Hi, we're starting with hospital labs, and I want the first carts in users' hands soon, then about 20 a year. The job is fetching sample racks: a self-driving cart with a six-axis arm and gripper on it, a cabinet with locked doors, and a screen with a stop button. It works among staff and patients, so it has to see people all round and stop for them. If the gripper catches a hand, it may press with 140 N at most. A leaking rack must not reach the electrics, and everything people touch gets wiped down.

Racks are 50 x 80 mm and weigh up to 1 kg. The robot takes them off benches 800 mm high, up to 400 mm in from the edge, parked 50 mm away. It should place at least five on board by itself. Staff load the cabinet by hand: at least ten racks, 20 kg in all. The arm must be our own design, because we want to sell it separately later. It carries 5 kg at the flange, gripper included. The tool face is ISO 9409-1-50-4-M6, and the foot takes four M8 on a 132 mm circle.

With the arm folded, keep it under 1 m long and 700 mm wide. It passes doors 2.1 m high, turns on the spot in a lift 1.2 m wide, and weighs no more than 250 kg. It should do 1.5 m/s, and cope with 10 mm sills and 1:20 ramps. The docks supply 48 V. Plan on an average draw of 280 W and five hours between charges. A technician should be able to swap the battery without tools, and to push the cart aside when it's switched off.

# The design

**What the bench and the lift decide**

Two cases set the layout. The arm must reach 290 + 50 + 400 = 740 mm sideways from the cart's middle, with the tool pointing down at a bench 800 high. The cart must also turn inside 1.2 m. At 20 a year, and with the first carts wanted soon, nothing may wait for an injection mould. That leaves laser-cut sheet, sawn profile, turning, milling, printing and a few sand castings.

**Arm on top of the cabinet**

The fingertips hang 312 mm under the wrist's level axes, so the wrist works about 1,130 mm up. An arm standing on the 300 mm base, beside a narrower cabinet, has its shoulder at 462. With links of 425 and 392 mm and 100 mm of wrist beyond them, that rise leaves about 570 mm of reach, which is too short. On the 1,250 mm deck the shoulder is at 1,412, and the same links reach about 870 mm.

The price is that the arm cannot serve the shelves below it. It fills two nests of three racks on the deck, and staff fill four more nests behind the doors. Each pocket has a 3 mm funnel. The deck rows stand 140 mm apart: an open finger reaches at most 90 mm from the middle of its rack, and the facing rack begins at 100.

**Six wheels that keep their grip**

Drive wheels at one end with a single caster at the other would need no suspension. But the far corner would then sweep a circle of about 1.5 m. Driving at the middle keeps it near 1 m, with four casters at the corners.

A rigid six-wheeled frame can hang its drive wheels over a dip. So each drive wheel shares a rocking bogie with a rear caster. The front casters stay rigid, and the body leans on them in a stop. On a twisted floor the pivot can still lose its load, so a spring presses each bogie's tail down. It has 4 mm wire and ten coils, and is squeezed from 175 to 120 mm: 3.06 N/mm × 55 = 168 N. It acts 285 mm from the pivot and the wheel 150 mm, so on a level floor the wheel keeps at least 320 N, whatever the pivot carries.

Each gearmotor gives 20 N m rated, or 200 N at the 100 mm wheel radius. With 26 kg of racks on board, a 1:20 ramp asks 224 × 9.81 / 20 = 110 N of the pair's 400 N. On a 10 mm sill the front casters, with about 520 N on them, ask 520 × 0.65 = 338 N. That is 17 N m a drive wheel. When the drive wheels climb it themselves, with about 600 N on each, they need 600 × 0.044 = 26 N m, within their 50 N m peak.

**A battery between the motors**

The motors leave 104 mm between their ends. A pack 205 mm wide cannot lie flat there, so it stands on edge, 75 mm wide, in a welded steel tunnel. It holds 48 × 34 = 1,632 Wh. Its main output cuts off at 5% charge, to keep a reserve for releasing the brakes. That leaves 1,550 Wh, or 5.5 hours at 280 W. Two knobs free the rear hatch and two more the pack, which slides out by its handle. A key switch in the waist releases the wheel brakes from the battery's standby output.

The chassis is S235 plate, laser-cut and welded, with the pivot bores reamed afterwards. The covers are folded 5052 sheet. Corners with windows and tabs are printed in PETG.

**One joint in two sizes**

The arm has three large and three small modules. A planetary gear with 5 arc minutes of play would let the tool move 1.3 mm at 917 mm from the shoulder alone. Strain wave gears of 101:1 avoid that, and leave a hollow middle for the wires.

- Large: 1.8 N m × 101 × 0.7 = 127 N m, rated 125. The shoulder needs about 126 with 5 kg at full stretch, where the flange is 425 + 392 + 141 = 958 mm out and the payload takes 5 × 9.81 × 0.958 = 47.
- Small: the gear limits it to 14 N m. The first wrist joint needs about 13.9.

Both totals are estimates: the first is just past its rating, the second has no real margin. The peaks of 150 and 28 N m leave 24 and 14 N m for acceleration.

Housings and elbow are sand-cast A356, milled at their seats, because a T-shaped hollow body wastes most of a billet. Link tubes, flanges and motor cases are turned 6061. Rotor shafts are ground 42CrMo4. Joints and links meet in spigots with radial screws under a rubber band, so the seams have no open screw heads to clean.

The brake is a pin that drops between three spokes on the motor shaft. It is small and light, but the joint can sag 120° / 101 = 1.2° before it catches.

At the foot, the worst heading puts 150 N m on two opposite bolts 132 mm apart. That pulls 150 / 0.132 = 1.1 kN on one M8 in the 12 mm deck.

**A gripper that must not crush**

One pinion of 10 mm pitch radius drives two rack jaws on profile rails. The gap runs from 14 to 94 mm, so an 80 mm rack has 7 mm free at each end. At its rated 3 N m the motor would press 150 N a jaw. The driver's current limit holds it to 1.2 N m, which is 120 N even on a single blocked jaw. The shell and fingers are printed PA12, with an aluminium plate where the jaw screws clamp.

**Samples above, electrics below**

The cabinet is a frame of 40 mm 6063 profile with sheet walls. Each shelf is a welded stainless pan. Between the lower pan and the back wall an apron roofs the gap and drains into the pan. Two fans blow about 100 m³/h out of the electrical bay, so air leaks from the samples to the electrics and not back. At 140 W the air warms by about 4 K. One bonded sheet covers the deck and its seams.

**Wires and one outside hose**

Power and data run through the hollow joints and are tied on both sides of each. The wrist camera's network cable stays outside in a conduit as far as the fourth joint. From there four thin wires take over, as the wrist joints' cable tubes are only 8 mm inside. The hose needs a loop under the elbow that stands about 90 mm past the front. 

**Building and servicing it**

The chassis is welded and coated, then the bogies are pinned in against their springs. Electrics, covers and top plate follow. The cabinet frame is squared aside and bolted on with four M8. The joints are built from both ends and stacked outward from the foot; tool, console, doors and walls come last. The cabinet's electrics are reached with an end wall off.

**Check against the brief**

- Length: met, about 890 mm of 1,000 with the hose loop. Width: met, about 594 mm of 700 over the hinges and an aerial.
- Doors: met, about 1,920 mm folded, of 2,100.
- Turning in 1.2 m: met, about 1 m.
- Mass: met by estimate at 198 kg (95 + 80 + 21 + 2) of 250; to be weighed.
- Speed: met, 2.0 m/s against 1.5, from wheels that turn at 1,150°/s.
- Ramps: met on thrust. Sills: the bogies have the travel; climbing is to be tested.
- Bench reach: met at the far end, 870 mm against 740. Racks close to the bench's edge, where the wrist works right beside the cabinet, are to be worked out pose by pose on the model, then tested.
- Racks: there is room for six on the deck and twelve locked up. The arm's way into all six deck pockets is to be tested, and so is the 20 kg, 100 N a shelf.
- 5 kg at the flange: not shown, as the shoulder comes to about 126 N m against 125 and the first wrist joint to 13.9 against 14. Both are to be worked out again from weighed parts; unless the shoulder's falls, it needs a stronger motor. Three kilograms in the offset fingers are missed, as they would overload the first wrist joint continuously; 1 kg racks are the working load. Must the arm you sell later hold 3 kg there too? That takes a stronger, heavier first wrist joint, and a stronger shoulder to carry it. The second wrist joint must then be checked too: 3 × 9.81 × 0.31 = 9 N m for the load and about 4 for the gripper come close to its 14.
- Tool face: met, four M6 on 50 mm. Foot: met, four 8.5 mm holes on 132 mm. An arm of our own design: met.
- Locked doors, screen and stop button: met, with a cam lock in each door and a 12-inch panel beside the button. Self-driving: computers and sensors are in place; the software isn't in the model yet.
- Hand force: missed. The 120 N hold only while the current limit works, which is to be tested. Should it fail, one blocked jaw presses 4.5 / 0.01 = 450 N at the motor's peak of 4.5 N m, so the pinion needs a slipping clutch set below 140 × 0.01 = 1.4 N m, at some cost in room and grip. It has to be worked out how it fits a hub 16 mm across, and how it still holds a rack when worn without ever passing 1.4 N m. The model below has neither this clutch nor the stronger arm joints named above; the clutch must be in before a cart runs among people.
- Seeing people: two scanners at opposite corners cover all sides at shin height. Stops are ramped at 1.5 m/s², so 0.75 m from 1.5 m/s; to be tested. With wheel brakes of 2 N m the cart would nod by an estimated 3° on its front casters if power failed at full speed. So they have 1 N m, and the nod that is left is to be tested. Through the 16:1 gears the pair gives 2 × 16 / 0.1 = 320 N, or 1.6 m/s², which still holds on the ramp but makes that stop 0.7 m long from 1.5 m/s. Down the ramp with 26 kg of racks it is (320 − 110) / 224 = 0.94 m/s² and 1.2 m. So at 1.5 m/s the scanners' stop fields must be set to 2 m: those 1.2 m, 0.3 × 1.5 = 0.45 m for an assumed 0.3 s before the brakes bite, and 0.35 m in hand.
- 48 V docks: open. A lithium-ion pack of 13 cells, usual for 48 V, needs 13 × 4.2 = 54.6 V to fill. Do your docks give that? If they hold 48 V, a step-up charger must be added.
- Five hours: met at 280 W until the pack fades to (1,400 + 82) / 1,632 = 91% of its capacity, when it must be replaced; the draw itself is to be measured.
- Leaks: pans and covers are in place; to be tested with water. Wiping: not shown, as alcohol can craze the acrylic and printed covers are porous. Which disinfectant do you use? The printed covers need a sealing coat that stands it, and the acrylic must be replaced if it doesn't.
- Battery swap: met. Pushing it when off: met, unless the stop button is pressed; it need only be released. A flat pack would leave the brakes on, so the last 5% of its charge, 82 Wh, is kept for them: at 48 × 0.6 = 29 W that is 2.8 hours of pushing. Once that is used up, or with the pack out, the brakes stay on.
- Twenty a year and early first carts: no part needs an injection mould, though the castings need patterns. The arm's safety approval is the longest task.

design.py (build123d, millimetres) builds the pieces and their assembly, and ends with product, the parts list, where each made piece names the folder of its shop programs. Its other words: bodies: what moves as one, the first standing still; joins: how the copies of a body hold; joints: a tree, each at 0 in the pose drawn; stops: copies that meet at the end of a range; couples: gears, screws, belts and cables; rolls: how it runs on the floor; springs: their two ends; order: each copy with the way it comes from, and how far; show: about six seconds of the product at work; along: threaded on before the wire is fixed; carries: the load of its use; yearly: how many are made in a year; spec: the ratings, loads, sizes and flows of such a product; drives: what moves each axis; tools: tool points with their payload; harnesses: wires and cables with their ends, holds and runs, cut to length. Part 1 of 6:

FILE: design.py
"""Hospital sample carrier: a six-wheel base, a two-door cabinet with a console, and a six-axis arm with a gripper."""

import math
from collections import defaultdict, namedtuple
from functools import cache
from types import SimpleNamespace as Sizes

from build123d import *


X, Y, Z = Vector(1, 0, 0), Vector(0, 1, 0), Vector(0, 0, 1)
SIDES = (-1, 1)  # left (the door side, -y) and right; the front is at -x
QUARTERS = ((1, 1), (-1, 1), (-1, -1), (1, -1))
CUT = Mode.SUBTRACT

# Metric coarse threads, their clearance holes, and ISO 4762 and 7380 heads (diameter, height, key)
PITCH = {2.5: 0.45, 3: 0.5, 4: 0.7, 5: 0.8, 6: 1.0, 8: 1.25}
TAP_DRILL = {2.5: 2.05, 3: 2.5, 4: 3.3, 5: 4.2, 6: 5.0, 8: 6.8}
CLEARANCE = {2.5: 2.9, 3: 3.4, 4: 4.5, 5: 5.5, 6: 6.6, 8: 9.0}
CAP_HEAD = {2.5: (4.5, 2.5, 2), 3: (5.5, 3, 2.5), 4: (7, 4, 3), 5: (8.5, 5, 4), 6: (10, 6, 5), 8: (13, 8, 6)}
BUTTON_HEAD = {3: (5.7, 1.65, 2), 4: (7.6, 2.2, 2.5), 5: (9.5, 2.75, 3), 6: (10.5, 3.3, 4), 8: (14, 4.4, 5)}
SUNK_HEAD = 2.24  # ISO 10642: head over thread
CLINCH_HOLE, INSERT = 5.4, Sizes(d=5, length=6)  # M4 clinch nut and heat-set insert
FIT, TIGHT, LEAD = 0.03, 0.006, 0.5  # radial play of a pilot; radial interference of a bearing on its shaft; lead-in chamfer
CLOSE, BONDED, SQUEEZE = 0.005, 0.012, 0.3  # radial play of a gear's spigot or a floating ring, and of a bonded seat; what each face presses a wave spring in

# ---- Base
BASE = Sizes(length=800, width=580, height=300, corner=45, plate=10, windows=((-205, 205, 40, 180), (-205, 205, -190, -60)), bolts=(270, 205))
COVER = Sizes(x=396, y=286, corner=50, sheet=2, wall=3, seam=1, skirt=39, ledge=129, skirt_front=-170,
              lower_reach=184, upper_reach=176, top=289.5, flange=24, tab=8, cheek=80)
WAIST = Sizes(inset=52, chamfer=151, reach=161, top=225, tray=3, diffuser=3, setback=3, slot=5, screws=((-140, -75), (-75, -140)), band_screws=200)
LIGHT_STRIP = Sizes(length={"Side": 370, "End": 170}, width=10, thick=3)
HATCH = Sizes(knobs=100, lug=(20, 34, 5), spine=12, arm=8, screws=25)
KNOB = Sizes(m=5, length=10, d=16, height=10)
LAMP = Sizes(from_corner=131, z=244, width=38, height=22, depth=14)
PROXIMITY = Sizes(from_corner=120, z=272, width=64, height=10, depth=14, dip=35)  # each looks down at the floor 390 beside the base
SCANNER = Sizes(inset=60, d=86, height=34, hood=72, drop=44, ears=50)
KEYS = Sizes(facet=54, z=(233, 283), pitch=23, button=16, button_z=247, pilot=6, pilot_z=269, depth=22)
# Each depth camera sees 58 degrees high; one looks up and one down, so they cover the floor from 180 ahead, and 2 m of height at 1.2 m.
DEPTH_CAMERA = Sizes(y=50, z=262, inset=11, tilt=27, width=90, height=25, depth=25, holes=22.5, window=(80, 38), pane=(192, 46, 2), back=5, screws=(12, 40))
CHASSIS = Sizes(x=390, y=280, corner=44, z=170, deck=5, floor=25, plate=4, tunnel=38.5, end=385,
                cable_hole=(85, 100, 28), post=25, wheel_slot=(180, 177, 228), posts=((-250, 150), (150, 205), (228, 160)))
DECK_TOP = CHASSIS.z + CHASSIS.deck
TRAY_TOP = WAIST.top + WAIST.tray
WHEEL = Sizes(d=200, width=40, y=200, rim=170, bond=0.3, web=(-14, -4), dish=75, pilot=26, pilot_length=4, bolts=19)
ARCH = Sizes(top=219, crown=45, knee=10, wall=2, tab=(16, 3), screw=(100, 208))
CASTER = Sizes(x=290, y=210, d=125, width=38, trail=40, height=150, plate=(100, 80, 8), holes=(40, 30), pad=(108, 88), turn=(0, 0, 0, 0))
# Each bogie carries a drive wheel and a rear caster, so that in a stop the body leans on the rigid front casters.
BOGIE = Sizes(y=166, plate=10, pivot=150, nose=185, beak=(230, 140), tail=-170, bottom=45, tail_top=139, shelf=(177, 340, 162, 258), shelf_thick=8,
              boss=40, boss_y=(126, 180), bush=24, collar=1.5, pin=20, lug=8, lug_width=40,
              weights=5, weight=(80, 90), weight_at=(-130, 92), weight_holes=25)
# A preloaded spring between the deck and each bogie's tail holds its drive wheel on the floor where a dip or sill takes the body's weight off the pivot.
BOGIE_SPRING = Sizes(x=-135, y=210, wire=4, outer=48, coils=10, free=175)
SPRING_SEAT = Sizes(d=50, flange=2.5, spigot=38.5, height=11, lead_in=2, m=5)
SPRING_SHELF = Sizes(width=54, thick=5, lap=5)
LUG_Y = (BOGIE.boss_y[0] - 2 - BOGIE.lug, BOGIE.boss_y[1] + 2)
GEARMOTOR = Sizes(d=100, length=114, pilot=60, bolts=40, flange=50)
BATTERY = Sizes(x=(-265, 285), width=75, height=205, ear=(262, 52), stop=0.3, handle=(45, 20, 14), handle_z=(45, 170))
DOCK = Sizes(length=30, width=50, height=32, nose=(8, 24, 12), holes=17)
CABLE_TRAY = Sizes(x=(-230, 200), y=52, post=65, thick=2, screws=(-215, 100), screw_y=45)
CHARGER = Sizes(width=100, height=44, z=75, depth=14, holes=24)

# ---- Cabinet
CABINET = Sizes(x=398, y=288.5, corner=45, skin=2, skin_from=340, floor=10, top=1250, deck=12, screws=(210, 35))
PROFILE = Sizes(side=40, core=14, mouth=8, lip=3.5, slot=20, mullion=60)
FRAME = Sizes(x=330, y=266, bearer=100, drop=12, rail_holes=220, cross_holes=190, gusset=6, gusset_post=100, gusset_rail=(40, 106))
FLOOR_TOP = BASE.height + CABINET.floor
POST_LENGTH = CABINET.top - CABINET.deck - FLOOR_TOP
RAIL_Z = (FLOOR_TOP + PROFILE.side / 2, CABINET.top - PROFILE.side / 2)
RAIL_LENGTH, CROSS_LENGTH = 2 * FRAME.x - PROFILE.side, 2 * FRAME.y - PROFILE.side
OPENING = RAIL_Z[1] - RAIL_Z[0] - PROFILE.side
FRAME_END, FRAME_OUT, FRAME_IN = FRAME.x + PROFILE.side / 2, FRAME.y + PROFILE.side / 2, FRAME.y - PROFILE.side / 2
SPACER = CABINET.x - CABINET.skin - FRAME_END - FRAME.gusset
DOOR = Sizes(width=272, height=852, gap=4, border=40, depth=20, panel=3, groove=8, z=sum(RAIL_Z) / 2, lock=219, stop_z=900, stop=6, buffer=50)
HINGE = Sizes(leaf=30, thick=6, height=50, z=295, holes=(22, 15))
LOCK = Sizes(d=16, flats=14, head=20, length=32, square=7, cam=69, cam_thick=4)
WALL_SCREWS, BACK_GAP = (365, 780, 1195), 1.5
SHELF = Sizes(z=(740, 990), x=378, y=235, sheet=1.5, radius=2, lip=20, angle=30, angle_wall=5, screws=(364, 190), nests=170)
SHELF_FOAM = Sizes(x=345, y=(-195, 230), thick=10, holes=14)
NEST = Sizes(length=200, width=100, thick=15, pocket=(51, 81, 12), corner=3, relief=8, lead_in=3, pitch=60, holes=95, rows=140)
DECK_TRAY = Sizes(at=(45, 135), x=112, y=130, lip=14)
DECK_NESTS = [Vector(DECK_TRAY.at) + Y * (s * NEST.rows / 2) for s in SIDES]
DECK_COVER = Sizes(thick=1, eaves=1, play=0.5)
GUARD = Sizes(x=345, bottom=335, notch=363, knee=695, sheet=1.5, screws=(420, 640))
PANEL = Sizes(x=345, z=(480, 680), thick=3, screws=(540, 660), rail_z=600, rail=560)
FAN = Sizes(x=130, z=695, side=80, depth=38, holes=71.5, mouth=76, tab=(96, 88), rings=3, gap=6, web=2.5, slots=11, slot=4, pitch=7)
INLET = Sizes(x=200, z=420, hole=124, bezel=(148, 4), depth=22)
APRON = Sizes(x=272, edge=(226, 763), root=778, flange=22)
DUCT = Sizes(side=36, wall=1.5, z=(775, 1090))
DUCT_X = FRAME.x - (PROFILE.side + DUCT.side) / 2
DECK_HOLE = Sizes(x=270, y=150, d=50)
CONSOLE = Sizes(front=390, back=224, y=209, knee=38, height=242, slope=55, sheet=2, radius=6, lip=24, bar=(20, 25), screws=(270, 366),
                lip_screws=120, hose=(-170, 24), selector=(264, 42), aerials=((252, 194), (238, 194)))
AERIAL = Sizes(nut=(8, 9), stem=5.5, knuckle=26, root=4.5, tip=3.5, length=78, slant=42, lean=25, hang=85)
CONSOLE_RIDGE = CONSOLE.front - (CONSOLE.height - CONSOLE.knee) / math.tan(math.radians(CONSOLE.slope))
SCREEN = Sizes(width=330, height=212, bezel=6, y=-32, up=8, body=(296, 184, 40), holes=(157, 80))
BUTTONS = Sizes(y=171, stop=0, reset=-62, hole=22.3)  # IEC 60947-5-1 panel holes
BLANK = Sizes(up=88, hole=12, head=15)

# ---- Arm
ARM = Sizes(x=-268, shoulder=162.5, offset=138, upper=425, back=131, fore=392.2, wrist_1=133.3, wrist_2=99.7, wrist_3=99.6)
POSE = Sizes(base=20, lean=11, droop=2.5, tool=40)
FOOT = Sizes(d=151, flange=15, cone=65, bolts=66, hole=8.5, dowel=8, scallop=15, bore=45)
# A seam is a socket with radial countersunk screws under a rubber band.
LARGE_SEAM = Sizes(r=57, recess=55, band=107.5, bore=50, depth=11, line=5.2, m=4, screw=12, count=8)
MIDDLE_SEAM = Sizes(r=44, recess=42, band=82, bore=37, depth=11, line=5.2, m=4, screw=12, count=8)
SMALL_SEAM = Sizes(r=37, recess=35.5, band=69.5, bore=31.5, depth=10, line=5, m=3, screw=10, count=6)
# A joint module has its origin where barrel and neck cross, z toward the cap and x along the neck.
LARGE = Sizes(name="Large", seam=LARGE_SEAM, r=60, end=64, gap=2, neck=72, rim=45, slant=13, top=68, top_slant=6, crown=12,
              bore=55, window=(5, 44), gear=-59, ring=20, hat=3, plate=4, ledge=10, spline=32, race=43, stand=3,
              m=4, bolts=50, sink=4, bolt=35, out_m=5, out_bolts=38, out_bolt=16, web=6, pocket=43.5, seal=4,
              case=43, stator=40, stator_z=(-29, 5), end_turns=3, rotor=26, bearing=(25, 37, 7), inner_ring=28.8, bearing_name="6805",
              washer=16, clutch_spring=0.6, bearing_spring=0.4, groove=22.9, circlip=1.2, bush=8, hub=12, rated=125, peak=150,
              hollow=9.75, tube=18, star=22, magnet=16, posts=37, lead=32, coil=26, armature=12, upper_post=25,
              board=50, flat=44, board_hole=11, neck_plug=(32, -4), motor_plug=36, tube_plug=(29, -6), brake_plug=(38, 8), loop=57,
              neck_bar=(41, 15), neck_data=(32, 8), tube_data=(27, 7), wrist_plug=(25, 18))
SMALL = Sizes(name="Small", seam=SMALL_SEAM, r=39, end=48, gap=1.7, neck=50, rim=32, slant=11, top=60, top_slant=4, crown=9,
              bore=35, window=(2, 26), gear=-43.5, ring=15, hat=2.5, plate=3, ledge=7, spline=18, race=27, stand=2.5,
              m=3, bolts=31.5, sink=4, bolt=25, out_m=3, out_bolts=22.5, out_bolt=10, web=4.5, pocket=26, seal=3.5,
              case=27.5, stator=25, stator_z=(-17, 5), end_turns=4, rotor=14.5, bearing=(17, 26, 5), inner_ring=19.9, bearing_name="6803",
              washer=10.5, clutch_spring=0.3, bearing_spring=0.25, groove=15.2, circlip=1, bush=6, hub=8, rated=14, peak=28,
              hollow=5.75, tube=10, star=14.5, magnet=12, posts=23, lead=20.5, coil=17, armature=8, upper_post=20,
              board=32, flat=27, board_hole=7.5, neck_plug=(20, 0), motor_plug=21, tube_plug=(21, -4), brake_plug=(21, 8), loop=52,
              neck_bar=(27, 8))
STAR, MAGNET, PCB, CAP_WALL, BEARING_LIP, SENSOR_GAP = 2, 4, 1.6, 2.5, 1.5, 2.5  # thicknesses
# The brake star slips between two keyed bronze washers under a wave spring: at 2 N m under 360 N (large), at 0.35 N m under 95 N (small).
CLUTCH = Sizes(washer=1, spring=1.7, flat=0.8, waves=4)
ENCODER_HUB = Sizes(length=11, seat=9, screw=6.8, mouth=1.5, angle=155)
CREEP_RING = Sizes(cord=1, width=1.3, depth=0.8)  # an O-ring that keeps a floating bearing's outer ring from turning in the aluminium
RUNNING = 0.08  # ground off the cable tube; its bush, which closes by 0.03 when pressed in, then has 0.09 of play
for size in (LARGE, SMALL):
    size.face = -size.end - size.gap  # where the output flange meets the next socket
    size.output = size.gear - size.stand
    size.adapter = size.gear + size.ring + size.hat
    size.seat = size.adapter + 2 * size.plate
    size.front = size.adapter + size.plate - size.bearing[2]
    size.rear = 7
    size.creep_z = size.rear + size.bearing[2] / 2
    size.case_top = size.rear + size.bearing[2] + 2 * BEARING_LIP
    size.star_z = size.case_top + 2
    size.clutch_z = size.star_z - 2 * CLUTCH.washer - CLUTCH.spring
    size.circlip_z = size.star_z + STAR + CLUTCH.washer
    size.board_z = size.case_top + 12
    size.shaft_top = size.board_z - SENSOR_GAP
    size.hub_z = size.board_z + PCB + SENSOR_GAP
    size.journal = size.tube - RUNNING
    size.solenoid = size.star + 1 + size.coil / 2
GASKET, CAP_GAP = 3, 2  # the foam is squeezed by a third when the cap sits on its posts
POST_ANGLES, MOTOR_ANGLE, BRAKE_ANGLE = (60, 180, 300), 120, 240
# The brake's coil of 144 ohms pulls in on 16 W for 0.1 s and holds on 1 W. Across the open gap it pulls 2.6 N (large) or 1.5 N (small) against a spring
# of 0.9 or 0.55 N, which throws the pin in 4.6 ms or less; at full speed the way between two spokes is open for 4.9 ms or more.
SOLENOID = Sizes(width=16, height=12, corner=2.5, play=0.3, ears=11, ear=2, ear_from=5, pin=3, armature=6, guide=2, throw=2.5, spokes=3)
BRIDGE = Sizes(floor=1.5, bar=(6, 3), boss=9, socket=6.2, slot=(3, 1.5), slots=5.5)
ELBOW = Sizes(socket=ARM.back - LARGE.end - LARGE.gap, ball=54, neck=80, wall=5)
SPIGOT_WALL = 6.5
UPPER_TUBE = Sizes(r=43, bore=40, flare=30, length=ARM.upper - 2 * LARGE.neck)
FORE_TUBE = Sizes(r=37, bore=MIDDLE_SEAM.bore - SPIGOT_WALL, flare=30, lap=28, length=ARM.fore - ELBOW.neck - SMALL.neck)
WRIST_SPACER = ARM.wrist_1 - (ARM.offset - ARM.back) - ARM.wrist_2
TOOL_END = Sizes(housing=31, floor=4, wall=5.5, sensor=10, sensor_d=70, bolts=24.5, socket_z=-18, board=42, posts=16, post=5, plugs=13)
TOOL_BRIDGE = Sizes(leg=(6.5, 15), bar=3, aside=1.5, tie=17.5)
HEAT_PAD = Sizes(at=(-10.5, -9.5), side=9, squeeze=0.5)  # leads the tool board's heat into the housing's floor
ISO_FLANGE = Sizes(d=63, recess=31.5, depth=6, bolts=25, pin=6,
                   thick=ARM.wrist_3 + SMALL.face - TOOL_END.housing - TOOL_END.sensor)  # ISO 9409-1-50-4-M6
CAP_PORT = Sizes(angle=275, z=42, boss=12, face=39.5, wall=4, hole=8.3, tie=6)  # an M8 socket in the caps of J4 and J6
HOSE = Sizes(d=27, strap=18, strap_thick=3)
Clip = namedtuple("Clip", "link along turn swivel stand")  # along and round the link; the ring's angle on its post, and the post's height
CLIPS = {"Hose clip": Clip("upper arm", 120, 25, 60, 34), "Elbow hose clip": Clip("upper arm", 307, 25, -52, 29),
         "Forearm hose clip": Clip("forearm", 212, 5, 34, 29), "Wrist hose clip": Clip("forearm", 332, 55, 10, 58)}
SADDLE = Sizes(height=18.5, screw=23, foot=4, places=((-86, 60, 90), (-340, 165, -75)))  # x, y and heading on the deck

# ---- Tool: origin on the flange's face, z up
TOOL = Sizes(adapter=12, plate=10, gripper=(-52, -70), screws=(33, 19), cable=(-30, 0, 14))
DOWEL_SLOT = Sizes(width=ISO_FLANGE.pin + 2 * FIT, travel=2, depth=5)
SHELL = Sizes(top=(90, 60), mouth=(196, 84), flare=88, height=132, wall=3, roof=7, corner=8, base_z=-106, screws=(84, 8))
JAW = Sizes(x=47, y=25, travel=20, thick=6, rack=(-29, 67), rail=(6, 88), rail_holes=(17, 77), holes=(8, 7.5), stack=10, base=6)
PINION = Sizes(module=1, teeth=20, width=6, hub=16, length=14.5, bore=6)
FINGER = Sizes(face=29, side=8, length=56, edge=2, back=6, sections=((0, 41, 48), (10, 39, 44), (28, 35, 27), (44, 29, 18), (56, 21, 16)))  # sections: depth, width, thickness
FINGER_ROOT = Sizes(x=(32, 64), y=(-4, 36), corner=3, thick=5, play=0.3, screws=((38, 4), (58, 4)), well=6.5)
MOUTH_COVER = Sizes(thick=2, post=18, posts=((-75, 28), (-25, 28)), slot=6, sleeve=(5, 6))
FINGER_PAD = Sizes(thick=2, length=40, width=12)
GRIPPER_MOTOR = Sizes(d=32, length=80, pilot=16, bolts=13)
DRIVER = Sizes(at=(3, 0), size=(32, 40, 56), holes=12, socket_z=46)
PUSHER = Sizes(root=50, seat=84, tip=132, width=20, tip_width=10, crest=(82, 21), holes=(66, 77), thread=7, window=(102, 3, 16, 7))
CAMERA = Sizes(size=(80, 32, 46), rake=13, at=(9, -64, -16), tilt=20, band=(5, 24), plate=5, screws=(16, 32), lead=(38, 15))
HOOD = Sizes(sheet=1.5, radius=2, eaves=2, front=9, end=26, relief=1.5, screws=(-22, 30))

# Bought electrical units: size, then sockets on the top face as name: (x, y, plug)
UNITS = {
    "Navigation computer": ((120, 110, 40), {"power": (-45, -40, "Micro-Fit 2x2"), "can": (-20, -40, "Micro-Fit 2x1"), "safety": (40, -25, "RJ45"),
                                             "cabinet": (40, 25, "RJ45"), "left": (-45, -10, "USB-C"), "right": (-45, 20, "USB-C")}),
    "Safety controller": ((100, 110, 40), {"power": (-40, -40, "Micro-Fit 2x1"), "front": (-20, -22, "Micro-Fit 2x5"), "torque off": (2, -40, "Micro-Fit 2x2"),
                                           "contactors": (36, -22, "Micro-Fit 2x4"), "left speed": (36, -2, "Micro-Fit 2x3"), "right speed": (36, 18, "Micro-Fit 2x3"),
                                           "rear": (20, 40, "Micro-Fit 2x5"), "net": (-10, 5, "RJ45"), "cabinet": (-25, 32, "Micro-Fit 2x5"), "release": (36, -44, "Micro-Fit 2x2")}),
    "Fuse block": ((80, 100, 35), {"battery": (15, 20, "SB50"), "drives": (22, -30, "XT90"), "converter": (-22, -35, "XT30"), "cabinet": (-26, 20, "XT60")}),
    "Wheel controller": ((100, 100, 40), {"power": (30, 35, "XT90"), "left": (10, -30, "MR60"), "right": (0, 35, "MR60"), "left sense": (10, -5, "Micro-Fit 2x4"),
                                          "right sense": (32, 12, "Micro-Fit 2x4"), "can": (-40, 35, "Micro-Fit 2x1"), "torque off": (-24, 35, "Micro-Fit 2x2"),
                                          "logic": (40, -42, "Micro-Fit 2x1"), "release": (40, -20, "JST XH 2")}),
    "Contactor": ((70, 38, 40), {"in": (21, -8, "XT90"), "out": (-21, -8, "XT90"), "coil": (0, 11, "JST XH 4")}),
    "Base converter": ((80, 50, 30), {"in": (20, 12, "XT30"), "out": (-25, -12, "Micro-Fit 2x1"), "logic": (-25, 10, "Micro-Fit 2x1")}),
    "Arm controller": ((450, 170, 150), {"power": (150, 40, "XT60"), "stop": (60, 40, "Micro-Fit 2x4"), "net": (-60, 40, "RJ45"), "arm": (-190, 40, "XT30"),
                                         "bus": (-165, 40, "Micro-Fit 2x1")}),
    "Router": ((60, 90, 28), {"net": (0, 32, "RJ45"), "a": (-15, -32, "SMA"), "b": (15, -32, "SMA"), "c": (15, 0, "SMA")}),
}
UNIT_AT = [("Navigation computer", (-140, 115)), ("Safety controller", (0, 112)), ("Fuse block", (155, 110)), ("Wheel controller", (5, -100)),
           ("Contactor", (155, -74)), ("Contactor", (155, -117)), ("Base converter", (150, -165))]
EAR = Sizes(reach=10, width=24, thick=3)
CONTROLLER_AT, ROUTER_AT = (0, -130), (272, 0)
# Units on the 35 mm rail: place along it, size, sockets on the front
MODULES = {
    "Cabinet computer": (-200, (110, 100, 60), {"power": (30, -35, "Micro-Fit 2x1"), "net": (0, 25, "RJ45")}),
    "Network switch": (-70, (100, 100, 60), {"power": (35, -38, "Micro-Fit 2x1"), "computer": (-32, 10, "RJ45"), "base": (-32, -25, "RJ45"), "arm": (0, -25, "RJ45"),
                                             "screen": (-10, 32, "RJ45"), "router": (12, 32, "RJ45"), "camera": (34, 32, "RJ45")}),
    "Safety relay": (40, (45, 100, 60), {"power": (12, -5, "Micro-Fit 2x1"), "base": (-12, -35, "Micro-Fit 2x5"), "arm": (12, -35, "Micro-Fit 2x4"), "buttons": (0, 32, "Micro-Fit 2x5")}),
    "Cabinet converter": (120, (60, 100, 60), {"in": (18, 0, "XT30"), "out": (-12, -30, "Micro-Fit 2x3"), "screen": (-12, 32, "Micro-Fit 2x1"), "fans": (-22, 10, "Micro-Fit 2x2")}),
    "Cabinet fuses": (220, (54, 90, 60), {"in": (12, -28, "XT60"), "arm": (-12, -28, "XT60"), "converter": (-12, 10, "XT30")}),
}
SOCKET = {**{f"Micro-Fit 2x{n}": (2 + 3 * n, 8) for n in range(1, 6)}, "JST XH 2": (8, 6.5), "JST XH 4": (13, 6.5), "RJ45": (14, 14),
          "USB-C": (9, 3.5), "XT30": (11, 6), "XT60": (16, 9), "XT90": (22, 11), "SB50": (36.5, 17), "MR60": (21, 9), "SMA": (7, 7)}
MOUTH = 2  # a socket is drawn to this depth
DIN_RAIL = Sizes(width=35, hat=27, height=7.5, thick=1)  # EN 60715
BASE_BOARD = Sizes(at=(-145, -115), size=(110, 90), holes=(49, 39), post=12)
BASE_PLUGS = {"J1": (46, -6, 90), "J2": (-2, 35, 0), "J3": (46, 18, 90), "J4": (26, 37, 0), "J5": (-28, 37, 0), "J6": (-47, -10, 90), "J7": (-18, -37, 0), "J8": (22, -37, 0)}


# ================================================================ Features

Bore = namedtuple("Bore", "at along d depth m thread sink ream pitch", defaults=(0, 0, 0, False, 0))


def clear(at, along, m, depth):
    """A clearance hole for a screw."""
    return Bore(Vector(at), along, CLEARANCE[m], depth)


def sunk(at, along, m, depth, below=0.0):
    """A clearance hole, countersunk so that the head lies below the face."""
    return Bore(Vector(at), along, CLEARANCE[m], depth, sink=SUNK_HEAD * m + 2 * below)


def tapped(at, along, m, depth, blind=False, fine=0):
    """A tapped hole, coarse unless a fine pitch is given; a blind one is drilled three pitches deeper."""
    pitch = fine or PITCH[m]
    return Bore(Vector(at), along, m - fine if fine else TAP_DRILL[m], depth + 3 * pitch * blind, m, depth, pitch=fine)


def reamed(at, along, d, depth):
    return Bore(Vector(at), along, d, depth, ream=True)


def polar(r, angle, z=0.0):
    return Vector(r * math.cos(math.radians(angle)), r * math.sin(math.radians(angle)), z)


def circle_of(r, count, z=0.0, start=0.0):
    return [polar(r, start + 360 * k / count, z) for k in range(count)]


def corners_of(x, y, z=0.0):
    return [Vector(a * x, b * y, z) for a, b in QUARTERS]


def frame(origin, z_dir, x_dir=None):
    return Plane(origin=origin, x_dir=x_dir, z_dir=z_dir).location


def point(place, *at):
    return (place * Pos(*at)).position


def way(place, along):
    return point(place, along) - place.position


def outline(points, plane=Plane.XY):
    """A closed sketch. A third number rounds that corner, or chamfers it if negative."""
    plain, rounds = [], defaultdict(list)
    for k, (u, v, *size) in enumerate(points):
        here = Vector(u, v)
        if size and size[0] < 0:
            plain += [here - (Vector(*points[n % len(points)][:2]) - here).normalized() * size[0] for n in (k - 1, k + 1)]
        else:
            plain.append(here)
            if size and size[0]:
                rounds[size[0]].append(here)
    if sum(a.cross(b).Z for a, b in zip(plain, plain[1:] + plain[:1])) < 0:
        plain.reverse()
    with BuildSketch(plane) as sketch:
        Polygon(*[(p.X, p.Y) for p in plain], align=None)
        for radius, spots in rounds.items():
            fillet([v for v in sketch.vertices() if any((Vector(v) - p).length < 1e-5 for p in spots)], radius)
    return sketch.sketch


def rounded(x0, x1, y0, y1, r=0):
    return [(x0, y0, r), (x1, y0, r), (x1, y1, r), (x0, y1, r)]


def slab(points, z0, z1, mode=Mode.ADD, plane=Plane.XY):
    """Extrudes an outline between two heights over a plane."""
    extrude(outline(points, plane.offset(z0)), z1 - z0, dir=plane.z_dir, mode=mode)


def block(x0, x1, y0, y1, z0, z1, r=0, mode=Mode.ADD):
    slab(rounded(x0, x1, y0, y1, r), z0, z1, mode)


def pad(length, width, z0, z1, r=0, mode=Mode.ADD, at=(0, 0), plane=Plane.XY):
    slab(rounded(at[0] - length / 2, at[0] + length / 2, at[1] - width / 2, at[1] + width / 2, r), z0, z1, mode, plane)


def rod(at, along, d, length, mode=Mode.ADD):
    with Locations(frame(at, along)):
        Cylinder(d / 2, length, align=(Align.CENTER, Align.CENTER, Align.MIN), mode=mode)


def turned(points, mode=Mode.ADD, axis=Axis.Z):
    """Revolves a profile of (radius, length) about z or x."""
    revolve(outline(points, Plane.XZ if axis == Axis.Z else Plane.ZX), axis, mode=mode)


def ring(r0, r1, z0, z1, mode=Mode.ADD, edge=0, axis=Axis.Z):
    turned([(r0, z0, edge if r0 else 0), (r1, z0, edge), (r1, z1, edge), (r0, z1, edge if r0 else 0)], mode, axis)


def hexagon(flats, z0, z1, mode=Mode.ADD):
    slab([(p.X, p.Y) for p in circle_of(flats / math.sqrt(3), 6)], z0, z1, mode)


@cache
def bore_shape(d, depth, m, thread, sink):
    r, over = (m or d) / 2, 0.3
    points = [(0, -over), (sink / 2 + over, -over), (r, sink / 2 - r)] if sink else [(0, -over), (r, -over)]
    if m and depth > thread:
        points += [(r, thread), (d / 2, thread), (d / 2, depth), (0, depth + 0.3 * d)]
    else:
        points += [(r, depth + over), (0, depth + over)]
    return Solid.revolve(outline(points, Plane.XZ).face(), 360, Axis.Z)


def drill(holes):
    add([bore_shape(*h[2:7]).moved(frame(h.at, h.along)) for h in holes], mode=CUT)


def folded(path, thick, radius):
    """The section of a bent sheet whose outer face follows a path that turns left."""
    spots = [Vector(*p) for p in path]
    normals = [Z.cross((b - a).normalized()) for a, b in zip(spots, spots[1:])]
    inner = [p + (a + b) * (thick / (1 + a.dot(b))) for p, a, b in zip(spots, normals[:1] + normals, normals + normals[-1:])]
    bent = [0 < k < len(path) - 1 for k in range(len(path))]
    return [(p.X, p.Y, (radius + thick) * b) for p, b in zip(spots, bent)] + [(p.X, p.Y, radius * b) for p, b in zip(inner, bent)][::-1]


def plain_ring(r0, r1, z0, z1, edge=0):
    with BuildPart() as part:
        ring(r0, r1, z0, z1, edge=edge)
    return part.part


def flat_plate(points, thick, holes=()):
    with BuildPart() as part:
        slab(points, 0, thick)
        if holes:
            drill(holes)
    return part.part


HOLES = {}  # piece: its drilled, tapped and reamed holes


# ================================================================ Standard parts

def make_screw(standard, m, length):
    tip = [(0, -length), (m / 2, -length, -0.1 * m)]
    with BuildPart() as part:
        if standard == "ISO4762":
            d, top, key = CAP_HEAD[m]
            turned([*tip, (m / 2, 0), (d / 2, 0), (d / 2, top, -0.1 * m), (0, top)])
        elif standard == "ISO7380":
            d, top, key = BUTTON_HEAD[m]
            turned([*tip, (m / 2, 0), (d / 2, 0), (d / 2, 0.15 * top), (0.3 * d, top, 0.4 * m), (0, top)])
        elif standard == "ISO10642":
            top, key = 0, BUTTON_HEAD[m][2]
            turned([*tip, (m / 2, (1 - SUNK_HEAD) * m / 2), (SUNK_HEAD * m / 2, 0), (0, 0)])
        else:
            top, key = 0, m / 2
            turned([*tip, (m / 2, 0), (0, 0)])
        hexagon(key, top - 0.4 * m, top, CUT)
    return part.part


def make_thumb_screw():
    r = KNOB.d / 2
    with BuildPart() as part:
        turned([(0, -KNOB.length), (KNOB.m / 2, -KNOB.length, -LEAD), (KNOB.m / 2, 0), (r - 2, 0), (r - 2, 3), (r, 3), (r, KNOB.height, -1), (0, KNOB.height)])
        for p in circle_of(r + 0.6, 12):
            rod(p, Z, 2.4, KNOB.height, CUT)
    return part.part


def make_standoff(m, length, stud):
    """Hexagon spacer with a stud below and a thread above."""
    with BuildPart() as part:
        hexagon({3: 5, 5: 10}[m], 0, length)
        rod((0, 0, 0), -Z, m, stud)
        rod((0, 0, length), -Z, m, standoff_thread(m, length), CUT)
    return part.part


def standoff_thread(m, length):
    return min(2.5 * m, length - 1)


def make_nut(d, flats, thick):
    with BuildPart() as part:
        hexagon(flats, 0, thick)
        rod((0, 0, 0), Z, d, thick, CUT)
    return part.part


def make_clinch_nut():
    with BuildPart() as part:
        turned([(2, -0.9), (2.7, -0.9), (2.7, 0), (3.95, 0), (3.95, 2), (2, 2)])
    return part.part


def make_grommet(hole, panel):
    r, bore, lip = hole / 2, hole / 2 - 3, hole / 2 + 1.2
    with BuildPart() as part:
        turned([(bore, -3, 1), (lip, -3, -1.2), (lip, 0), (r, 0), (r, panel), (r + 3, panel), (r + 3, panel + 3, 1), (bore, panel + 3, 1)])
    return part.part


def make_tie_mount():
    with BuildPart() as part:
        pad(19, 19, 0, 1.5, 2)
        pad(8, 6, 1.5, 5)
        pad(5, 6, 1.5, 3.5, mode=CUT)
    return part.part


def unit_ears(name, at=(0, 0), z=0):
    return [Vector(at[0] + s * (UNITS[name][0][0] + EAR.reach) / 2, at[1], z) for s in SIDES]


def cut_sockets(sockets, top):
    for x, y, plug in sockets.values():
        pad(*SOCKET[plug], top - MOUTH, top, mode=CUT, at=(x, y))


def make_unit(name):
    """A cased electrical unit with two ears."""
    (length, width, height), sockets = UNITS[name]
    with BuildPart() as part:
        pad(length, width, 0, height, 4)
        pad(length + 2 * EAR.reach, EAR.width, 0, EAR.thick, 3)
        drill([clear(p, Z, 4, EAR.thick) for p in unit_ears(name)])
        cut_sockets(sockets, height)
    return part.part


def make_module(name):
    """A cased unit whose two catches snap behind the lips of a 35 mm rail."""
    _, (length, width, height), sockets = MODULES[name]
    edge, lip = DIN_RAIL.width / 2, DIN_RAIL.thick
    with BuildPart() as part:
        pad(length, width, 0, height, 3)
        for s in SIDES:
            catch = [(edge + 0.1, 0), (edge + 0.1, -lip - 0.1), (edge - 0.5, -lip - 0.1), (edge + 0.5, -4), (edge + 1.5, -4), (edge + 1.5, 0)]
            slab([(s * y, z) for y, z in catch], -15, 15, plane=Plane.YZ)
        cut_sockets(sockets, height)
    return part.part


# ================================================================ Base

# Corner pieces have their origin at the covers' sharp corner and lie toward -x and -y of it.
CORNERS = [Pos(a * COVER.x, b * COVER.y) * Rot(0, 0, 90 * k) for k, (a, b) in enumerate(QUARTERS)]
# Straight covers have their origin in the middle of the outer face, with -y outward: left, right, front, rear.
SIDE_FACES = [Rot(0, 0, a) * Pos(0, -COVER.y) for a in (0, 180)]
END_FACES = [Rot(0, 0, a) * Pos(0, -COVER.x) for a in (-90, 90)]
FIXED_FACES = [(face, COVER.x, "Side") for face in SIDE_FACES] + [(END_FACES[0], COVER.y, "End")]
HATCH_FACE = END_FACES[1]
WAIST_Z, BAND_BACK = (DECK_TOP + WAIST.top) / 2, WAIST.inset + WAIST.setback + WAIST.diffuser
DOCK_PLACE = Pos(BATTERY.x[0] - BATTERY.stop, 0, CHASSIS.z - DOCK.height / 2)
DOCK_SCREWS = [Vector(-DOCK.length / 2, s * DOCK.holes, DOCK.height / 2) for s in SIDES]
LEDGE_SCREWS = ((-165, -30), (-30, -165), (-60, -60))
UPPER_SCREWS = ((-166, -16), (-16, -166))
SCANNER_EARS = [Vector(-SCANNER.inset, -SCANNER.inset) + polar(SCANNER.ears, a) for a in (135, -45)]
POSTS = [Vector(x, s * y) for x, y in CHASSIS.posts for s in SIDES]
TRAY_POSTS = [Vector(x, s * CABLE_TRAY.screw_y) for x in CABLE_TRAY.screws for s in SIDES]
FACET = Plane(origin=(-KEYS.facet / 2, -KEYS.facet / 2, 0), x_dir=(-1, 1, 0), z_dir=(1, 1, 0))
WALLS = (Plane(origin=(0, 0, 0), x_dir=-X, z_dir=Y), Plane(origin=(0, 0, 0), x_dir=Y, z_dir=X))
CASTER_HOLES = corners_of(*CASTER.holes)
SPRING_AT = {s: Vector(BOGIE_SPRING.x, s * BOGIE_SPRING.y) for s in SIDES}


def skirt_screws(half):
    return [(s * (half - COVER.lower_reach - 30), 30) for s in SIDES]


def cover_screws(half):
    return [(s * (half - COVER.upper_reach - 8), 16) for s in SIDES]


def window_places(item):
    """Where a lamp or sensor sits in the two walls of a corner cover."""
    return [wall.location * Pos(s * item.from_corner, item.z) for wall, s in zip(WALLS, (1, -1))]


HOLES["Chassis deck"] = [tapped(p + Z * CHASSIS.deck, -Z, m, CHASSIS.deck) for m, spots in (
    (3, [p + Vector(BASE_BOARD.at) for p in corners_of(*BASE_BOARD.holes)]),
    (4, [point(c, *p) for c in CORNERS for p in LEDGE_SCREWS]),
    (4, [point(face, *p) for face, half, _ in FIXED_FACES for p in skirt_screws(half)]),
    (4, [p for name, at in UNIT_AT for p in unit_ears(name, at)]),
    (4, corners_of(*ARCH.screw)),
    (5, [point(c, *p) for c in CORNERS for p in WAIST.screws] + TRAY_POSTS),
    (SPRING_SEAT.m, SPRING_AT.values()),
    (5, [Vector(BATTERY.ear[0], s * BATTERY.ear[1]) for s in SIDES])) for p in spots]


def make_chassis_deck():
    (x, y, d), (slot, inner, outer) = CHASSIS.cable_hole, CHASSIS.wheel_slot
    with BuildPart() as part:
        pad(2 * CHASSIS.x, 2 * CHASSIS.y, 0, CHASSIS.deck, CHASSIS.corner)
        block(DOCK_PLACE.position.X, CHASSIS.x + 20, -CHASSIS.tunnel, CHASSIS.tunnel, 0, CHASSIS.deck, 5, CUT)  # battery bay; its end stops the pack
        for s in SIDES:
            rod((x, s * y, 0), Z, d, CHASSIS.deck, CUT)
            pad(slot, outer - inner, 0, CHASSIS.deck, 3, CUT, (0, s * (inner + outer) / 2))  # wide enough to draw the wheel off its pilot
        for caster in corners_of(CASTER.x, CASTER.y):
            for p in CASTER_HOLES:  # access to the casters' screws
                rod(caster + p, Z, 20, CHASSIS.deck, CUT)
        drill(HOLES["Chassis deck"] + [clear(point(DOCK_PLACE, p) - Z * CHASSIS.z, Z, 4, CHASSIS.deck) for p in DOCK_SCREWS])
    return part.part


TUNNEL_HEIGHT = CHASSIS.z - CHASSIS.floor - CHASSIS.plate
TUNNEL_HALF = CHASSIS.tunnel + CHASSIS.plate + 7
HOLES["Tunnel end"] = [tapped((s * CHARGER.holes, CHARGER.z, CHASSIS.plate), -Z, 4, CHASSIS.plate) for s in SIDES]


def make_tunnel_floor():
    return flat_plate(rounded(CHASSIS.plate - CHASSIS.end, CHASSIS.end, -TUNNEL_HALF, TUNNEL_HALF, 2), CHASSIS.plate)


def make_tunnel_wall():
    with BuildPart() as part:
        block(CHASSIS.plate - CHASSIS.end, CHASSIS.end, 0, TUNNEL_HEIGHT, 0, CHASSIS.plate)
        with BuildSketch(Pos(0, TUNNEL_HEIGHT / 2)):
            with GridLocations(180, 0, 4, 1):
                SlotOverall(130, 70)
        extrude(amount=CHASSIS.plate, mode=CUT)
    return part.part


def make_tunnel_end():
    with BuildPart() as part:
        block(-TUNNEL_HALF, TUNNEL_HALF, CHASSIS.floor, CHASSIS.z, 0, CHASSIS.plate)
        rod((0, CHARGER.z, 0), Z, 28, CHASSIS.plate, CUT)
        drill(HOLES["Tunnel end"])
    return part.part


POST_HEIGHT = BASE.height - BASE.plate - DECK_TOP
HOLES["Chassis post"] = [tapped((0, 0, POST_HEIGHT), -Z, 8, 18, blind=True)]


def make_chassis_post():
    with BuildPart() as part:
        rod((0, 0, 0), Z, CHASSIS.post, POST_HEIGHT)
        drill(HOLES["Chassis post"])
    return part.part


HOLES["Pivot lug"] = [reamed((0, 0, BOGIE.lug), -Z, BOGIE.pin, BOGIE.lug)]


def make_pivot_lug():
    half, top = BOGIE.lug_width / 2, CHASSIS.z - WHEEL.d / 2
    return flat_plate([(-half, -half, 15), (half, -half, 15), (half, top), (-half, top)], BOGIE.lug, HOLES["Pivot lug"])


PAD_THICK = CHASSIS.z - CASTER.height
HOLES["Caster pad"] = [sunk(p + Z * PAD_THICK, -Z, 8, PAD_THICK) for p in CASTER_HOLES]
SHELF_MIDDLE = (BOGIE.shelf[2] + BOGIE.shelf[3]) / 2
HOLES["Caster shelf"] = [sunk(p + Vector(CASTER.x, 0, BOGIE.shelf_thick), -Z, 8, BOGIE.shelf_thick) for p in CASTER_HOLES]


def make_caster_pad():
    with BuildPart() as part:
        pad(*CASTER.pad, 0, PAD_THICK, 10)
        pad(80, 30, 0, PAD_THICK, 12, CUT)
        drill(HOLES["Caster pad"])
    return part.part


def make_caster_shelf():
    x0, x1, y0, y1 = BOGIE.shelf
    return flat_plate(rounded(x0, x1, y0 - SHELF_MIDDLE, y1 - SHELF_MIDDLE, 10), BOGIE.shelf_thick, HOLES["Caster shelf"])


AXLE = Vector(0, WHEEL.d / 2)
WEIGHT_HOLES = [Vector(BOGIE.weight_at) + Y * (s * BOGIE.weight_holes) for s in SIDES]
HOLES["Bogie arm"] = [tapped(p, Z, 8, BOGIE.plate) for p in WEIGHT_HOLES] + [clear(AXLE + p, Z, 6, BOGIE.plate) for p in circle_of(GEARMOTOR.bolts, 4, start=45)]


def make_bogie_arm():
    with BuildPart() as part:
        slab([(BOGIE.beak[0], CASTER.height), BOGIE.beak, (BOGIE.nose, AXLE.Y, 20), (BOGIE.nose, 62, 20), (50, BOGIE.bottom, 20), (BOGIE.tail, BOGIE.bottom, 8),
              (BOGIE.tail, BOGIE.tail_top), (-70, BOGIE.tail_top, 10), (-40, CASTER.height, 10)], 0, BOGIE.plate)
        rod(AXLE, Z, GEARMOTOR.pilot + 0.6, BOGIE.plate, CUT)
        rod(AXLE + X * BOGIE.pivot, Z, BOGIE.boss + 0.4, BOGIE.plate, CUT)
        drill(HOLES["Bogie arm"])
    return part.part


BOSS_LENGTH = BOGIE.boss_y[1] - BOGIE.boss_y[0]
HOLES["Bogie boss"] = [reamed((0, 0, 0), Z, BOGIE.bush, BOSS_LENGTH)]


def make_bogie_boss():
    return plain_ring(BOGIE.bush / 2, BOGIE.boss / 2, 0, BOSS_LENGTH, -LEAD)


def make_bush():
    with BuildPart() as part:
        ring(BOGIE.pin / 2, BOGIE.bush / 2 + 0.022, -20, 0)  # r7 in an H7 bore
        ring(BOGIE.pin / 2, 16, 0, BOGIE.collar)
    return part.part


PIN_LENGTH = LUG_Y[1] + BOGIE.lug - LUG_Y[0]
HOLES["Pivot pin"] = [tapped((0, 0, 0.3 - PIN_LENGTH), Z, 8, 18, blind=True)]


def make_pivot_pin():
    r = BOGIE.pin / 2 - 0.025
    with BuildPart() as part:
        turned([(0, 0.3 - PIN_LENGTH), (r, 0.3 - PIN_LENGTH, -1), (r, 0), (14, 0), (14, 4, -LEAD), (0, 4)])
        drill(HOLES["Pivot pin"])
    return part.part


def make_traction_weight():
    length, height = BOGIE.weight
    return flat_plate(rounded(-length / 2, length / 2, -height / 2, height / 2, 8), BOGIE.plate,
                      [Bore(Y * s * BOGIE.weight_holes, Z, 10, BOGIE.plate) for s in SIDES])


HOLES["Spring shelf"] = [tapped((0, 0, SPRING_SHELF.thick), -Z, SPRING_SEAT.m, SPRING_SHELF.thick)]
SPRING_LENGTH = CHASSIS.z - BOGIE.bottom - 2 * SPRING_SEAT.flange


def make_spring_shelf():
    """Laps under the bogie arm's edge, with a MAG fillet above and below."""
    half, root = SPRING_SHELF.width / 2, BOGIE.y + BOGIE.plate - SPRING_SHELF.lap - BOGIE_SPRING.y
    return flat_plate([(-half, root), (half, root), (half, half, 15), (-half, half, 15)], SPRING_SHELF.thick, HOLES["Spring shelf"])

def make_spring_seat():
    bore, spigot, r = CLEARANCE[SPRING_SEAT.m] / 2, SPRING_SEAT.spigot / 2, SPRING_SEAT.d / 2
    with BuildPart() as part:
        turned([(bore, 0), (r, 0, -LEAD), (r, SPRING_SEAT.flange, -LEAD), (spigot, SPRING_SEAT.flange),
                (spigot, SPRING_SEAT.height, -SPRING_SEAT.lead_in), (bore, SPRING_SEAT.height)])
    return part.part


def make_bogie_spring():
    r = BOGIE_SPRING.outer / 2
    return plain_ring(r - BOGIE_SPRING.wire, r, 0, SPRING_LENGTH)


HUB_FACE = WHEEL.y + WHEEL.web[0] - BOGIE.y
HOLES["Wheel gearmotor"] = [tapped(p, -Z, 6, 14, blind=True) for p in circle_of(GEARMOTOR.bolts, 4, start=45)]
HOLES["Wheel gearmotor output"] = [tapped(p, -Z, 6, 12, blind=True) for p in circle_of(WHEEL.bolts, 6, HUB_FACE)]


def make_wheel_gearmotor():
    r = GEARMOTOR.d / 2
    with BuildPart() as part:
        turned([(0, -GEARMOTOR.length), (r - 8, -GEARMOTOR.length, -2), (r - 8, -95), (r - 4, -95), (r - 4, -45), (r, -45), (r, 0),
                (GEARMOTOR.pilot / 2, 0), (GEARMOTOR.pilot / 2, 9, -LEAD), (GEARMOTOR.flange / 2 + 0.05, 9), (GEARMOTOR.flange / 2 + 0.05, -30), (0, -30)])
        drill(HOLES["Wheel gearmotor"])
    return part.part


def make_wheel_gearmotor_output():
    with BuildPart() as part:
        turned([(0, -30), (GEARMOTOR.flange / 2, -30), (GEARMOTOR.flange / 2, HUB_FACE), (WHEEL.pilot / 2 - FIT, HUB_FACE),
                (WHEEL.pilot / 2 - FIT, HUB_FACE + WHEEL.pilot_length, -LEAD), (0, HUB_FACE + WHEEL.pilot_length)])
        drill(HOLES["Wheel gearmotor output"])
    return part.part


HOLES["Wheel hub"] = [clear(p, -Z, 6, WHEEL.web[1] - WHEEL.web[0]) for p in circle_of(WHEEL.bolts, 6, WHEEL.web[1])]


def make_wheel_hub():
    half, (inner, outer), rim = WHEEL.width / 2, WHEEL.web, (WHEEL.rim - WHEEL.bond) / 2
    with BuildPart() as part:
        turned([(WHEEL.pilot / 2, inner, -LEAD), (WHEEL.dish, inner, 3), (WHEEL.dish, -half, -LEAD), (rim, -half, -1), (rim, half, -1),
                (WHEEL.dish, half, -LEAD), (WHEEL.dish, outer, 6), (WHEEL.pilot / 2, outer, -LEAD)])
        drill(HOLES["Wheel hub"])
    return part.part


def make_tyre():
    half = WHEEL.width / 2
    with BuildPart() as part:
        turned([(WHEEL.rim / 2, -half), (WHEEL.d / 2, -half, 6), (WHEEL.d / 2, half, 6), (WHEEL.rim / 2, half)])
    return part.part


def make_wheel_arch():
    """Keeps what the tread flings off the electrics. It clears the tyre at the bogie's upper stop, and the side diffuser shuts it outward."""
    (length, inner, outer), t, (reach, tab) = CHASSIS.wheel_slot, ARCH.wall, ARCH.tab
    near, far = inner - t, outer - 0.3

    def both_ends(points):
        return points + [(-x, *rest) for x, *rest in points[::-1]]

    def hump(grow):
        return both_ends([(length / 2 + grow, DECK_TOP), (length / 2 + grow, DECK_TOP + ARCH.knee + grow / 2, 10 + grow), (ARCH.crown + grow / 3, ARCH.top + grow, 20 + grow)])

    with BuildPart() as part:
        slab(hump(t), -far, -near, plane=Plane.XZ)
        slab(both_ends([(length / 2 + t, near), (length / 2 + t + reach, near + reach + 4), (length / 2 + t + reach, far, 3)]), DECK_TOP, DECK_TOP + tab)
        slab(hump(0), -outer, -inner, CUT, Plane.XZ)
        pad(2 * LIGHT_STRIP.thick + 1, LIGHT_STRIP.width + 1, -length, length, mode=CUT, at=(outer, WAIST_Z), plane=Plane.YZ)
        drill([clear(p, Z, 4, tab) for p in corners_of(*ARCH.screw, DECK_TOP)[:2]])
    return part.part


HOLES["Caster plate"] = [tapped(p + Z * CASTER.height, -Z, 8, CASTER.plate[2]) for p in CASTER_HOLES]
CROWN = CASTER.height - CASTER.plate[2] - 6


def make_caster_plate():
    length, width, thick = CASTER.plate
    with BuildPart() as part:
        pad(length, width, CASTER.height - thick, CASTER.height, 8)
        rod((0, 0, CROWN), Z, 70, 6)
        rod((0, 0, CROWN), -Z, 40, 6)
        drill(HOLES["Caster plate"])
    return part.part


def make_caster_fork():
    r, inner = CASTER.d / 2, CASTER.width / 2 + 2
    with BuildPart() as part:
        ring(0, 38, CROWN - 8, CROWN, edge=2)
        rod((0, 0, CROWN), -Z, 40.1, 6, CUT)
        for y in (-inner - 4, inner):
            slab([(-27, CROWN - 4), (-22, 105, 20), (CASTER.trail - 8, r - 16, 10), (CASTER.trail + 18, r - 12, 10), (CASTER.trail + 8, 105, 20), (27, CROWN - 4)], y, y + 4, plane=Plane.XZ)
        rod((CASTER.trail, -inner - 4, r), Y, 12, 2 * inner + 8)
        for s in SIDES:
            rod((CASTER.trail, s * (inner + 4), r), Y * s, 19, 6)
    return part.part


def make_caster_wheel():
    r, half = CASTER.d / 2, CASTER.width / 2
    side = [(6.05, half + 1.9), (16, half + 1.9), (20, half - 5), (r - 20, half - 5), (r - 16, half), (r, half, 10)]
    with BuildPart() as part:
        turned(side + [(p[0], -p[1], *p[2:]) for p in side[::-1]])
    return part.part


BATTERY_TOP = CHASSIS.floor + CHASSIS.plate + BATTERY.height
BATTERY_STEP = BATTERY_TOP - 24
BATTERY_SOCKETS = {"out": (232, 0, "SB50"), "switch": (272, -22, "JST XH 2"), "standby": (272, 0, "Micro-Fit 2x1")}


def make_battery():
    half, (ear_x, ear_y), (front, rear) = BATTERY.width / 2, BATTERY.ear, BATTERY.x
    (reach, width, bar), (low, high), (nose, across, tall) = BATTERY.handle, BATTERY.handle_z, DOCK.nose
    with BuildPart() as part:
        slab(rounded(rear - bar, rear + reach, low, high, 12), -width / 2, width / 2, plane=Plane.XZ)  # handle
        slab(rounded(rear - bar, rear + reach - bar, low + bar, high - bar, 6), -width / 2, width / 2, CUT, Plane.XZ)
        block(front, rear, -half, half, BATTERY_TOP - BATTERY.height, BATTERY_TOP, 6)
        block(200, rear, -half, half, BATTERY_STEP, BATTERY_TOP, mode=CUT)
        pad(24, 2 * ear_y + 18, DECK_TOP, DECK_TOP + 5, 4, at=(ear_x, 0))
        drill([clear((ear_x, s * ear_y, DECK_TOP), Z, 5, 5) for s in SIDES])
        cut_sockets(BATTERY_SOCKETS, BATTERY_STEP)
        pad(across + 0.6, tall + 0.6, front, front + nose, 2, CUT, (0, DOCK_PLACE.position.Z), Plane.YZ)  # charging socket
    return part.part


HOLES["Battery dock"] = [tapped(p, -Z, 4, 9, blind=True) for p in DOCK_SCREWS]


def make_battery_dock():
    """Its tapered nose finds the pack's charging socket as the pack slides home."""
    nose, across, tall = DOCK.nose
    with BuildPart() as part:
        pad(across, tall, 0, nose, 3, plane=Plane.YZ)
        chamfer(part.faces().sort_by(Axis.X)[-1].edges(), 2)
        block(-DOCK.length, 0, -DOCK.width / 2, DOCK.width / 2, -DOCK.height / 2, DOCK.height / 2, 3)
        drill(HOLES["Battery dock"])
    return part.part


def make_cable_tray():
    """Carries the leads over the battery, which slides out under it."""
    return flat_plate(rounded(*CABLE_TRAY.x, -CABLE_TRAY.y, CABLE_TRAY.y, 8), CABLE_TRAY.thick, [clear(p, Z, 5, CABLE_TRAY.thick) for p in TRAY_POSTS])


def make_base_board():
    length, width = BASE_BOARD.size
    return flat_plate(rounded(-length / 2, length / 2, -width / 2, width / 2, 3), PCB, [Bore(p, Z, 3.2, PCB) for p in corners_of(*BASE_BOARD.holes)])


def make_charging_contacts():
    with BuildPart() as part:
        pad(CHARGER.width, CHARGER.height, 0, CHARGER.depth - 2, 4)
        for s in SIDES:
            pad(CHARGER.width - 12, 10, CHARGER.depth - 2, CHARGER.depth, 2, at=(0, s * 13))
            rod((s * CHARGER.holes, 0, 8), Z, 10, CHARGER.depth, CUT)
        drill([clear((s * CHARGER.holes, 0, 0), Z, 4, 8) for s in SIDES])
    return part.part


SKIRT_PATH = [(WAIST.inset - 0.5, DECK_TOP + COVER.sheet), (0, DECK_TOP + COVER.sheet), (0, COVER.skirt)]
COVER_PATH = [(0, COVER.top), (0, TRAY_TOP), (COVER.flange, TRAY_TOP)]


def skirt_reach(half):
    return half - COVER.lower_reach - COVER.seam


SKIRT_CHEEK = skirt_reach(COVER.y) + 2 * COVER.sheet
HATCH_SKIRT_SCREWS, HATCH_COVER_SCREWS = [[(s * HATCH.screws, spots(COVER.y)[0][1]) for s in SIDES] for spots in (skirt_screws, cover_screws)]


def skirt(half, holes, cut_back=0, window=False):
    """A lower cover: its top flange lies on the chassis deck and is the floor of the waist."""
    reach, top, t = skirt_reach(half), DECK_TOP + COVER.sheet, COVER.sheet
    with BuildPart() as part:
        slab(folded(SKIRT_PATH, t, t), -reach, reach, plane=Plane.YZ)
        if cut_back:  # room for the front caster
            slab(rounded(*sorted((-cut_back * COVER.skirt_front, cut_back * half)), 0, COVER.ledge, 15), -5, 5, CUT, Plane.XZ)
        else:  # the end skirts have cheeks that are folded back between the casters
            slab(folded([(-SKIRT_CHEEK, COVER.cheek), (-SKIRT_CHEEK, 0), (SKIRT_CHEEK, 0), (SKIRT_CHEEK, COVER.cheek)], t, t), COVER.skirt, COVER.ledge - t)
        if window:
            pad(CHARGER.width + 3, CHARGER.height + 3, -5, 5, 5, CUT, (0, CHARGER.z), Plane.XZ)
        drill([clear((*p, top), -Z, 4, t) for p in holes])
    return part.part


def make_left_skirt():
    return skirt(COVER.x, skirt_screws(COVER.x), cut_back=-1)


def make_right_skirt():
    return skirt(COVER.x, skirt_screws(COVER.x), cut_back=1)


def make_front_skirt():
    return skirt(COVER.y, skirt_screws(COVER.y), window=True)


def make_rear_skirt():
    return skirt(COVER.y, HATCH_SKIRT_SCREWS)


def make_corner_ledge():
    reach, inset, chamfer, top = COVER.lower_reach, WAIST.inset - 0.5, WAIST.chamfer - 0.5, DECK_TOP + COVER.sheet
    with BuildPart() as part:
        slab([(0, 0, COVER.corner), (-reach, 0), (-reach, -inset), (-chamfer, -inset), (-inset, -chamfer), (-inset, -reach), (0, -reach)], COVER.ledge, top)
        block(-2 * reach, -COVER.wall, -2 * reach, -COVER.wall, COVER.ledge, DECK_TOP, COVER.corner - COVER.wall, CUT)
        drill([clear((*p, top), -Z, 4, COVER.sheet) for p in LEDGE_SCREWS])
    return part.part


WAIST_FACET = Plane(origin=(-(WAIST.inset + WAIST.chamfer) / 2, -(WAIST.inset + WAIST.chamfer) / 2, WAIST_Z), x_dir=FACET.x_dir, z_dir=FACET.z_dir)


def waist_corner(switch):
    inset, reach, back = WAIST.inset, WAIST.reach, WAIST.inset + 14
    near, far = -inset - WAIST.setback + 0.2, -BAND_BACK - 0.2
    with BuildPart() as part:
        slab([(-reach, -inset), (-WAIST.chamfer, -inset, 8), (-inset, -WAIST.chamfer, 8), (-inset, -reach), (-back, -reach), (-reach, -back)], DECK_TOP, WAIST.top)
        block(-reach, WAIST.slot - reach, far, near, DECK_TOP, WAIST.top, mode=CUT)
        block(far, near, -reach, WAIST.slot - reach, DECK_TOP, WAIST.top, mode=CUT)
        if switch:
            rod(WAIST_FACET.origin, -FACET.z_dir, KEYS.button, COVER.wall, CUT)
            rod(WAIST_FACET.offset(-COVER.wall).origin, -FACET.z_dir, KEYS.button + 10, KEYS.depth, CUT)
        drill([clear((*p, WAIST.top), -Z, 5, WAIST.top - DECK_TOP) for p in WAIST.screws])
    return part.part


def make_waist_corner():
    return waist_corner(switch=False)


def make_switch_corner():
    # Under the base's buttons it holds the key switch that lets the wheels' brakes go
    return waist_corner(switch=True)


def diffuser(half, into=WAIST.slot, z=(DECK_TOP, WAIST.top - 0.4), holes=()):
    """Lies in the slots of two waist corners; the hatch's ends short of them, and passes between the corners' screw heads."""
    reach = half - WAIST.reach + into - 0.5
    return flat_plate(rounded(-reach, reach, *z), WAIST.diffuser, holes)


def make_side_diffuser():
    return diffuser(COVER.x, holes=[Bore(Vector(s * WAIST.band_screws, WAIST_Z), Z, 6.5, WAIST.diffuser) for s in SIDES])


def make_end_diffuser():
    return diffuser(COVER.y)


def make_hatch_diffuser():
    head = BUTTON_HEAD[4][1] + 0.5
    return diffuser(COVER.y, 0, (DECK_TOP + COVER.sheet + head, WAIST.top - head), [clear((s * HATCH.knobs, WAIST_Z), Z, KNOB.m, WAIST.diffuser) for s in SIDES])
